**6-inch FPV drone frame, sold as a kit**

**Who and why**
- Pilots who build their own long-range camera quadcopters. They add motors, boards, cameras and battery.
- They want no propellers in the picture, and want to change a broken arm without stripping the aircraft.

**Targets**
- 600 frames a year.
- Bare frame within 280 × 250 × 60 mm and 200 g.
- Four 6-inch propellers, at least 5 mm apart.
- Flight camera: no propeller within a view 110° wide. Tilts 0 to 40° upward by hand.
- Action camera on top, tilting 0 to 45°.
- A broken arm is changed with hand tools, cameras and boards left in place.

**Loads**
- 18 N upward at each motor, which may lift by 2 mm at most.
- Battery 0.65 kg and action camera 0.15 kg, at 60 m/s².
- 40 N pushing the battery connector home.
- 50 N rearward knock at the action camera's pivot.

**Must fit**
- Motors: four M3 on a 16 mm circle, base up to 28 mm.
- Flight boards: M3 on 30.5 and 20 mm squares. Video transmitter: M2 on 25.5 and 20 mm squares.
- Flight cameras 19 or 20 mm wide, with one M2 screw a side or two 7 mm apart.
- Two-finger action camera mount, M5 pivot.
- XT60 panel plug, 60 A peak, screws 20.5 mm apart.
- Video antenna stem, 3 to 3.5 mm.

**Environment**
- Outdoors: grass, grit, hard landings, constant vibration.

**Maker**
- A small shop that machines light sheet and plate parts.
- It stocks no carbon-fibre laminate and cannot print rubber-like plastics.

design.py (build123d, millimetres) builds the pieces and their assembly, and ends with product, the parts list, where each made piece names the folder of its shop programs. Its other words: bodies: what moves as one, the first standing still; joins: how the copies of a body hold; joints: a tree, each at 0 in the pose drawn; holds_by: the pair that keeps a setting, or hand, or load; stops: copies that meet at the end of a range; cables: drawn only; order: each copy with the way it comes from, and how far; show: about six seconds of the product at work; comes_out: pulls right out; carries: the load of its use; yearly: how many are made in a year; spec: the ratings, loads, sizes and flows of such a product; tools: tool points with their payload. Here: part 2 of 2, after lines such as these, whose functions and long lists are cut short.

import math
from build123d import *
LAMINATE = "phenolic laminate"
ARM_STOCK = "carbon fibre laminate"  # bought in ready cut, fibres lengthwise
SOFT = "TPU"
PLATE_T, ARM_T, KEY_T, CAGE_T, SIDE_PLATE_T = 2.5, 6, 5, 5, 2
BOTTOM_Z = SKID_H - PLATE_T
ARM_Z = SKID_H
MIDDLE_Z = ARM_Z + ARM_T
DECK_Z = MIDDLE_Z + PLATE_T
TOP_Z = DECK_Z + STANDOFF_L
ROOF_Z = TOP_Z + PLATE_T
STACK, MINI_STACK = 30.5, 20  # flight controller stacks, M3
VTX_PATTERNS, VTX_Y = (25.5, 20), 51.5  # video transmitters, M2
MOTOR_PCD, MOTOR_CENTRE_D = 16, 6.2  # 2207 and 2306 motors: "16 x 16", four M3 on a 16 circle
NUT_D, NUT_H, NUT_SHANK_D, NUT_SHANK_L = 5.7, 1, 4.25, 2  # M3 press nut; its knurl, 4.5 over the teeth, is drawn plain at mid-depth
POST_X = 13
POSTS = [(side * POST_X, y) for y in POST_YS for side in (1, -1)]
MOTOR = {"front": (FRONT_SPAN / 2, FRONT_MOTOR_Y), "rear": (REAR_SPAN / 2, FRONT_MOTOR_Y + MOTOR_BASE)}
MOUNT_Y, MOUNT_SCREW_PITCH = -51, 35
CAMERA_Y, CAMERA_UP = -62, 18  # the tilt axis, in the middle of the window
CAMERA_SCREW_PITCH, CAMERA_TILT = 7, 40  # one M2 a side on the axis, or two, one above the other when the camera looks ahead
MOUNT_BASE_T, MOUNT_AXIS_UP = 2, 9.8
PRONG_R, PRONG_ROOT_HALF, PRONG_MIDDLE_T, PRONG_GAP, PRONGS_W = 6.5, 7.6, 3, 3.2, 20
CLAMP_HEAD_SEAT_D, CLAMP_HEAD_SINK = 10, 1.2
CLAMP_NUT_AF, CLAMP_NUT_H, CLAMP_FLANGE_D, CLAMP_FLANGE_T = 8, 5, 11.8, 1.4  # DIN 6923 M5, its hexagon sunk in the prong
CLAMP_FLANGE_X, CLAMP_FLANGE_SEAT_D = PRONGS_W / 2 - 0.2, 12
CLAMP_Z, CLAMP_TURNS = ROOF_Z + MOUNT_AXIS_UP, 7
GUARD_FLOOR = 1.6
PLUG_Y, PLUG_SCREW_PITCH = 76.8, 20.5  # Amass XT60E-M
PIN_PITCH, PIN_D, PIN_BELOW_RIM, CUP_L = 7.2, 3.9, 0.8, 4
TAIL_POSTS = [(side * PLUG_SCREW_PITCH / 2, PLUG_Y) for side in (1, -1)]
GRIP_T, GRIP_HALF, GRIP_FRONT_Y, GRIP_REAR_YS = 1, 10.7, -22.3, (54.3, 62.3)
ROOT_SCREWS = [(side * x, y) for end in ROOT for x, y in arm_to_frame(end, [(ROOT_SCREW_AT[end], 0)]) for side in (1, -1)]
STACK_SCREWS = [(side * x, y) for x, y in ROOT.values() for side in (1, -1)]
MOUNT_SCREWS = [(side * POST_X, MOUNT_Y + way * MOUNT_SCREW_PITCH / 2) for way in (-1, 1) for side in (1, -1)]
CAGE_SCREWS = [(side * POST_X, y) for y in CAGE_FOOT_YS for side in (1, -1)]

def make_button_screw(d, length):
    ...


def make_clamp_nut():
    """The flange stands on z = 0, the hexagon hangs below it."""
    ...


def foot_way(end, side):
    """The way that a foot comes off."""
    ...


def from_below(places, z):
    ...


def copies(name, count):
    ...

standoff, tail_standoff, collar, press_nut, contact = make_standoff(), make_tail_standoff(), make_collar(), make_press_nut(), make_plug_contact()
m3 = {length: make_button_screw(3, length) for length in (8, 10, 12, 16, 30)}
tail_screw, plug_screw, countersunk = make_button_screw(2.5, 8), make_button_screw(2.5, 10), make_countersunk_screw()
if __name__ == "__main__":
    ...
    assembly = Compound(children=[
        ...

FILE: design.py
        *[Location((side * PIN_PITCH / 2, PLUG_Y, TOP_Z)) * contact for side in (1, -1)],  # XT60 contact
        *[Location((x, y, DECK_Z)) * press_nut for x, y in ROOT_SCREWS + STACK_SCREWS],  # Press nut
        Location((0, 0, ARM_Z + KEY_T)) * press_nut,  # Press nut-9
        *[place * m3[12] for place in from_below(ROOT_SCREWS, BOTTOM_Z)],  # Root screw
        *[place * m3[30] for place in from_below(STACK_SCREWS, BOTTOM_Z)],  # Stack screw
        *[place * m3[16] for place in from_below(POSTS, BOTTOM_Z)],  # Standoff screw
        *[place * m3[10] for place in from_below([(0, 0)], BOTTOM_Z)],  # Key screw
        *[place * m3[8] for place in from_below(CAGE_SCREWS[2:], BOTTOM_Z)],  # Floor screw
        *[place * m3[10] for place in from_below(CAGE_SCREWS[:2], BOTTOM_Z - GUARD_FLOOR)],  # Bumper screw
        *[Location((x, y, ROOF_Z + MOUNT_BASE_T)) * m3[10] for x, y in MOUNT_SCREWS],  # Mount screw
        *[Location((x, y, ROOF_Z)) * countersunk for x, y in POSTS],  # Deck screw
        *[place * tail_screw for place in from_below(TAIL_POSTS, MIDDLE_Z)],  # Tail screw
        *[Location((x, y, ROOF_Z)) * plug_screw for x, y in TAIL_POSTS],  # Plug screw
        Location((CLAMP_HEAD_SINK - PRONGS_W / 2, MOUNT_Y, CLAMP_Z), (0, -90, 0)) * make_button_screw(5, 20),  # Clamp screw-1
        Location((CLAMP_FLANGE_X, MOUNT_Y, CLAMP_Z), (0, 90, 0)) * make_clamp_nut(),  # Clamp nut-1
    ])

CARBON, ANODISED, SMOKED, YELLOW = "#353133 plastic", "black anodised", "#5f555b translucent plastic", "#f4c81e plastic"
BRIGHT = "nickel plated steel"  # the screws are class 12.9 and come with thread locker on them
ABOVE, BELOW = [0, 0, 1], [0, 0, -1]
XT60 = "Amass XT60E-M panel plug 60 A"
BATTERY_KG, ACTION_CAMERA_KG = 0.65, 0.15  # a 6S 4500 mAh pack
THRUST, FULL_THROTTLE = 18, 60  # newtons from each 2207 motor on a 6-inch propeller; m/s2 that four give 1.2 kg
PLUG_FORCE, KNOCK = 40, 50  # newtons


def tapped(d, pitch, *spans):
    return [{"male": False, "d": d, "pitch": pitch, "from": list(a), "to": list(b)} for a, b in spans]


def cage_group(name, k, side):
    return {"group": f"{name.lower()} cage", "steps": [
        {"put": [f"{name} damper-1"]},
        {"put": [f"Side plate-{k}"], "from": [-side, 0, 0], "travel": 10},
        {"put": [f"{name} cage plate-1"], "from": [side, 0, 0], "travel": 10}]}


product = {
    "name": "6-inch deadcat FPV drone frame",
    "yearly": 600,
    "pieces": {
        "Bottom plate": {"folder": "bottom_plate", "material": LAMINATE, "finish": CARBON},
        "Middle plate": {"folder": "middle_plate", "material": LAMINATE, "finish": CARBON},
        "Top plate": {"folder": "top_plate", "material": LAMINATE, "finish": CARBON},
        "Key": {"folder": "key", "material": LAMINATE, "finish": CARBON},
        "Front arm": {"folder": "front_arm", "material": ARM_STOCK, "finish": CARBON},
        "Rear arm": {"folder": "rear_arm", "material": ARM_STOCK, "finish": CARBON},
        "Side plate": {"folder": "side_plate", "material": LAMINATE, "finish": CARBON},
        "Right cage plate": {"folder": "right_cage_plate", "material": "aluminium 7075-T6", "finish": ANODISED},
        "Left cage plate": {"folder": "left_cage_plate", "material": "aluminium 7075-T6", "finish": ANODISED},
        "Standoff": {"folder": "standoff", "material": "aluminium 6061-T6", "finish": ANODISED},
        "Tail standoff": {"folder": "tail_standoff", "material": "aluminium 6061-T6", "finish": ANODISED},
        "Right damper": {"folder": "damper", "material": "silicone", "finish": YELLOW},
        "Left damper": {"folder": "damper", "material": "silicone", "finish": YELLOW},
        "Battery pad": {"folder": "battery_pad", "material": "silicone", "finish": "#c3c8de plastic"},
        "Front wire cover": {"folder": "front_wire_cover", "material": "PC", "finish": SMOKED},
        "Rear wire cover": {"folder": "rear_wire_cover", "material": "PC", "finish": SMOKED},
        "Right-hand foot": {"folder": "right_hand_foot", "material": SOFT, "finish": "#8fd4ee plastic"},
        "Left-hand foot": {"folder": "left_hand_foot", "material": SOFT, "finish": "#8fd4ee plastic"},
        "Nose bumper": {"folder": "nose_bumper", "material": SOFT, "finish": "#74ccd2 plastic"},
        "Action camera mount": {"folder": "action_camera_mount", "material": SOFT, "finish": "#3fdca0 plastic"},
        "Collar": {"folder": "collar", "material": SOFT, "finish": "#7fdca8 plastic"},
        "Antenna mount": {"folder": "antenna_mount", "material": SOFT, "finish": "#6fcbe8 plastic"},
        "Tail guard": {"folder": "tail_guard", "material": SOFT, "finish": "#8fd4ee plastic"},
        "XT60 housing": {"bought": XT60, "material": "PA6", "finish": "black plastic", "grams": 1.6},
        "XT60 contact": {"bought": XT60, "material": "brass", "finish": "gold", "grams": 1.3},
        "Press nut": {"bought": "knurled press nut M3 for a 4.2 hole in laminate", "material": "steel", "finish": BRIGHT, "grams": 0.25,
                      "threads": tapped(3, 0.5, ((0, 0, NUT_H), (0, 0, -NUT_SHANK_L)))},
        "Root screw": {"bought": "ISO7380 M3x12", "finish": BRIGHT},
        "Stack screw": {"bought": "ISO7380 M3x30", "finish": BRIGHT},
        "Standoff screw": {"bought": "ISO7380 M3x16", "finish": BRIGHT},
        "Key screw": {"bought": "ISO7380 M3x10", "finish": BRIGHT},
        "Floor screw": {"bought": "ISO7380 M3x8", "finish": BRIGHT},
        "Bumper screw": {"bought": "ISO7380 M3x10", "finish": BRIGHT},
        "Mount screw": {"bought": "ISO7380 M3x10", "finish": BRIGHT},
        "Deck screw": {"bought": "countersunk socket screw DIN 7991 M3x8", "material": "steel", "finish": BRIGHT, "grams": 0.5,
                       "threads": [{"male": True, "d": 3, "pitch": 0.5, "from": [0, 0, -1.7], "to": [0, 0, -8]}]},
        "Tail screw": {"bought": "ISO7380 M2.5x8", "finish": BRIGHT},
        "Plug screw": {"bought": "ISO7380 M2.5x10", "finish": BRIGHT},
        "Clamp screw": {"bought": "ISO7380 M5x20", "finish": BRIGHT},
        "Clamp nut": {"bought": "flange nut DIN 6923 M5", "material": "steel", "finish": BRIGHT, "grams": 1.9,
                      "threads": tapped(5, 0.8, ((0, 0, CLAMP_FLANGE_T), (0, 0, CLAMP_FLANGE_T - CLAMP_NUT_H)))},
    },
    "bodies": {"frame": ["Bottom plate-1"], "right side plate": ["Side plate-1"], "left side plate": ["Side plate-2"], "clamp screw": ["Clamp screw-1"]},
    "joins": [
        *[[nut, "Middle plate-1", "press"] for nut in copies("Press nut", 8)],
        ["Press nut-9", "Key-1", "press"],
        *[[f"{name} damper-1", f"{name} cage plate-1", "snap"] for name in ("Right", "Left")],
        ["Clamp nut-1", "Action camera mount-1", "press"],
        *[[collar, standoff, "press"] for collar, standoff in zip(copies("Collar", 4), copies("Standoff", 4))],
        *[["Antenna mount-1", standoff, "press"] for standoff in copies("Tail standoff", 2)],
        ["Tail guard-1", "Middle plate-1", "snap"],
        *[[pin, "XT60 housing-1", "press"] for pin in copies("XT60 contact", 2)],  # moulded in by the plug's maker
        ["Right-hand foot-1", "Front arm-1", "snap"], ["Left-hand foot-1", "Front arm-2", "snap"],
        ["Left-hand foot-2", "Rear arm-1", "snap"], ["Right-hand foot-2", "Rear arm-2", "snap"],
        *[[f"{end} wire cover-{k}", f"{end} arm-{k}", "glue"] for end in ("Front", "Rear") for k in (1, 2)],  # two-faced tape
        ["Battery pad-1", "Top plate-1", "glue"],  # its self-adhesive back, a silicone transfer tape
    ],
    "joints": [
        *[{"name": f"flight camera tilt {name}", "type": "hinge", "on": "frame", "moves": f"{name} side plate", "at": [side * POST_X, CAMERA_Y, ARM_Z + CAMERA_UP],
           "axis": [-1, 0, 0], "range": [0, CAMERA_TILT], "holds_by": [f"{name.title()} damper-1", f"Side plate-{k}"]} for name, k, side in (("right", 1, 1), ("left", 2, -1))],
        {"name": "action camera clamp", "type": "screw", "on": "frame", "moves": "clamp screw", "at": [0, MOUNT_Y, CLAMP_Z], "axis": [-1, 0, 0], "pitch": 0.8,
         "range": [0, CLAMP_TURNS * 360], "comes_out": True},  # it leaves its nut, and is then drawn out to let the fingers in
    ],
    "stops": [{"joint": f"flight camera tilt {name}", "at": at, "between": [f"Side plate-{k}", f"{name.title()} damper-1"]} for name, k in (("right", 1), ("left", 2)) for at in (0, CAMERA_TILT)],
    # Supply: the buyer's 6S pack, 22.2 V and 60 A at most, plugs into the XT60; pulling it stops everything.
    # The kit has no motors, boards, wires, cells or fuse: the buyer solders 12 AWG leads to the plug's cups, and leads three 20 AWG wires through each cover.
    "cables": [],
    "order": [
        {"group": "key", "steps": [{"put": ["Key-1"]}, {"put": ["Press nut-9"], "from": ABOVE, "travel": 10}]},
        {"group": "middle deck", "steps": [{"put": ["Middle plate-1"]}, {"put": copies("Press nut", 8), "from": ABOVE, "travel": 10}]},
        cage_group("Right", 1, 1),
        cage_group("Left", 2, -1),
        {"group": "mount", "steps": [{"put": ["Action camera mount-1"]}, {"put": ["Clamp nut-1"], "from": [1, 0, 0], "travel": 15}]},
        {"put": ["Bottom plate-1"]},
        {"put": copies("Front arm", 2) + copies("Rear arm", 2), "from": ABOVE, "travel": 15},
        {"put": ["@key"], "from": ABOVE, "travel": 15},
        {"put": ["@middle deck"], "from": ABOVE, "travel": 15},
        {"put": copies("Root screw", 4) + copies("Stack screw", 4), "from": BELOW, "travel": 35},
        {"put": ["Key screw-1"], "from": BELOW, "travel": 15},  # last, when the arms keep the key from turning
        {"put": copies("Standoff", 4), "from": ABOVE, "travel": 20},
        {"put": copies("Standoff screw", 4), "from": BELOW, "travel": 20},
        {"put": copies("Collar", 4), "from": ABOVE, "travel": 15},
        {"put": ["@right cage"], "from": ABOVE, "travel": 35},
        {"put": ["@left cage"], "from": ABOVE, "travel": 35},
        {"put": copies("Floor screw", 2), "from": BELOW, "travel": 15},
        {"put": ["Nose bumper-1"], "from": BELOW, "travel": 10},
        {"put": copies("Bumper screw", 2), "from": BELOW, "travel": 15},
        {"put": copies("Tail standoff", 2), "from": ABOVE, "travel": 25},
        {"put": copies("Tail screw", 2), "from": BELOW, "travel": 15},
        {"put": ["Tail guard-1"], "from": BELOW, "travel": 15},
        {"put": ["Antenna mount-1"], "from": ABOVE, "travel": 25},
        {"put": ["XT60 housing-1", *copies("XT60 contact", 2)], "from": ABOVE, "travel": 20},
        {"put": ["Top plate-1"], "from": ABOVE, "travel": 15},
        {"put": copies("Deck screw", 4) + copies("Plug screw", 2), "from": ABOVE, "travel": 15},
        {"put": ["@mount"], "from": ABOVE, "travel": 15},
        {"put": copies("Mount screw", 4), "from": ABOVE, "travel": 30},
        {"put": ["Clamp screw-1"], "from": [-1, 0, 0], "travel": 30},
        {"put": ["Battery pad-1", *copies("Front wire cover", 2), *copies("Rear wire cover", 2)], "from": ABOVE, "travel": 45},
        *[{"put": [foot], "from": foot_way(end, side), "travel": 25} for foot, end, side in (
            ("Right-hand foot-1", "front", 1), ("Left-hand foot-1", "front", -1), ("Left-hand foot-2", "rear", 1), ("Right-hand foot-2", "rear", -1))],
    ],
    "show": [
        {"move": {"flight camera tilt right": CAMERA_TILT, "flight camera tilt left": CAMERA_TILT}, "seconds": 1.5},
        {"move": {"action camera clamp": CLAMP_TURNS * 360}, "seconds": 1.5},
        {"move": {"action camera clamp": 0}, "seconds": 1.5},
        {"move": {"flight camera tilt right": 0, "flight camera tilt left": 0}, "seconds": 1.5},
    ],
    "tools": [{"on": "Battery pad-1", "at": [0, 0, ROOF_Z + GRIP_T], "payload_kg": BATTERY_KG},
              {"on": "Action camera mount-1", "at": [0, MOUNT_Y, CLAMP_Z], "payload_kg": ACTION_CAMERA_KG}],
    "carries": [{"on": ["Battery pad-1"], "newtons": round(BATTERY_KG * FULL_THROTTLE)}, {"on": ["Action camera mount-1"], "newtons": round(ACTION_CAMERA_KG * FULL_THROTTLE)}],
    "spec": {
        "grams": 200,
        "mates": [["Front arm-1", f"PCD {MOTOR_PCD}"], ["Rear arm-1", f"PCD {MOTOR_PCD}"], *[["Middle plate-1", f"holes {pitch}"] for pitch in (STACK, MINI_STACK, VTX_PATTERNS[0])]],
        "loads": [*[{"on": f"{end.title()} arm-1", "newtons": THRUST, "way": ABOVE, "at": [*MOTOR[end], MIDDLE_Z]} for end in MOTOR],
                  {"on": "XT60 housing-1", "newtons": PLUG_FORCE, "way": BELOW, "at": [0, PLUG_Y, ROOF_Z]},
                  {"on": "Action camera mount-1", "newtons": KNOCK, "way": [0, 1, 0], "at": [0, MOUNT_Y, CLAMP_Z]}],
    },
}
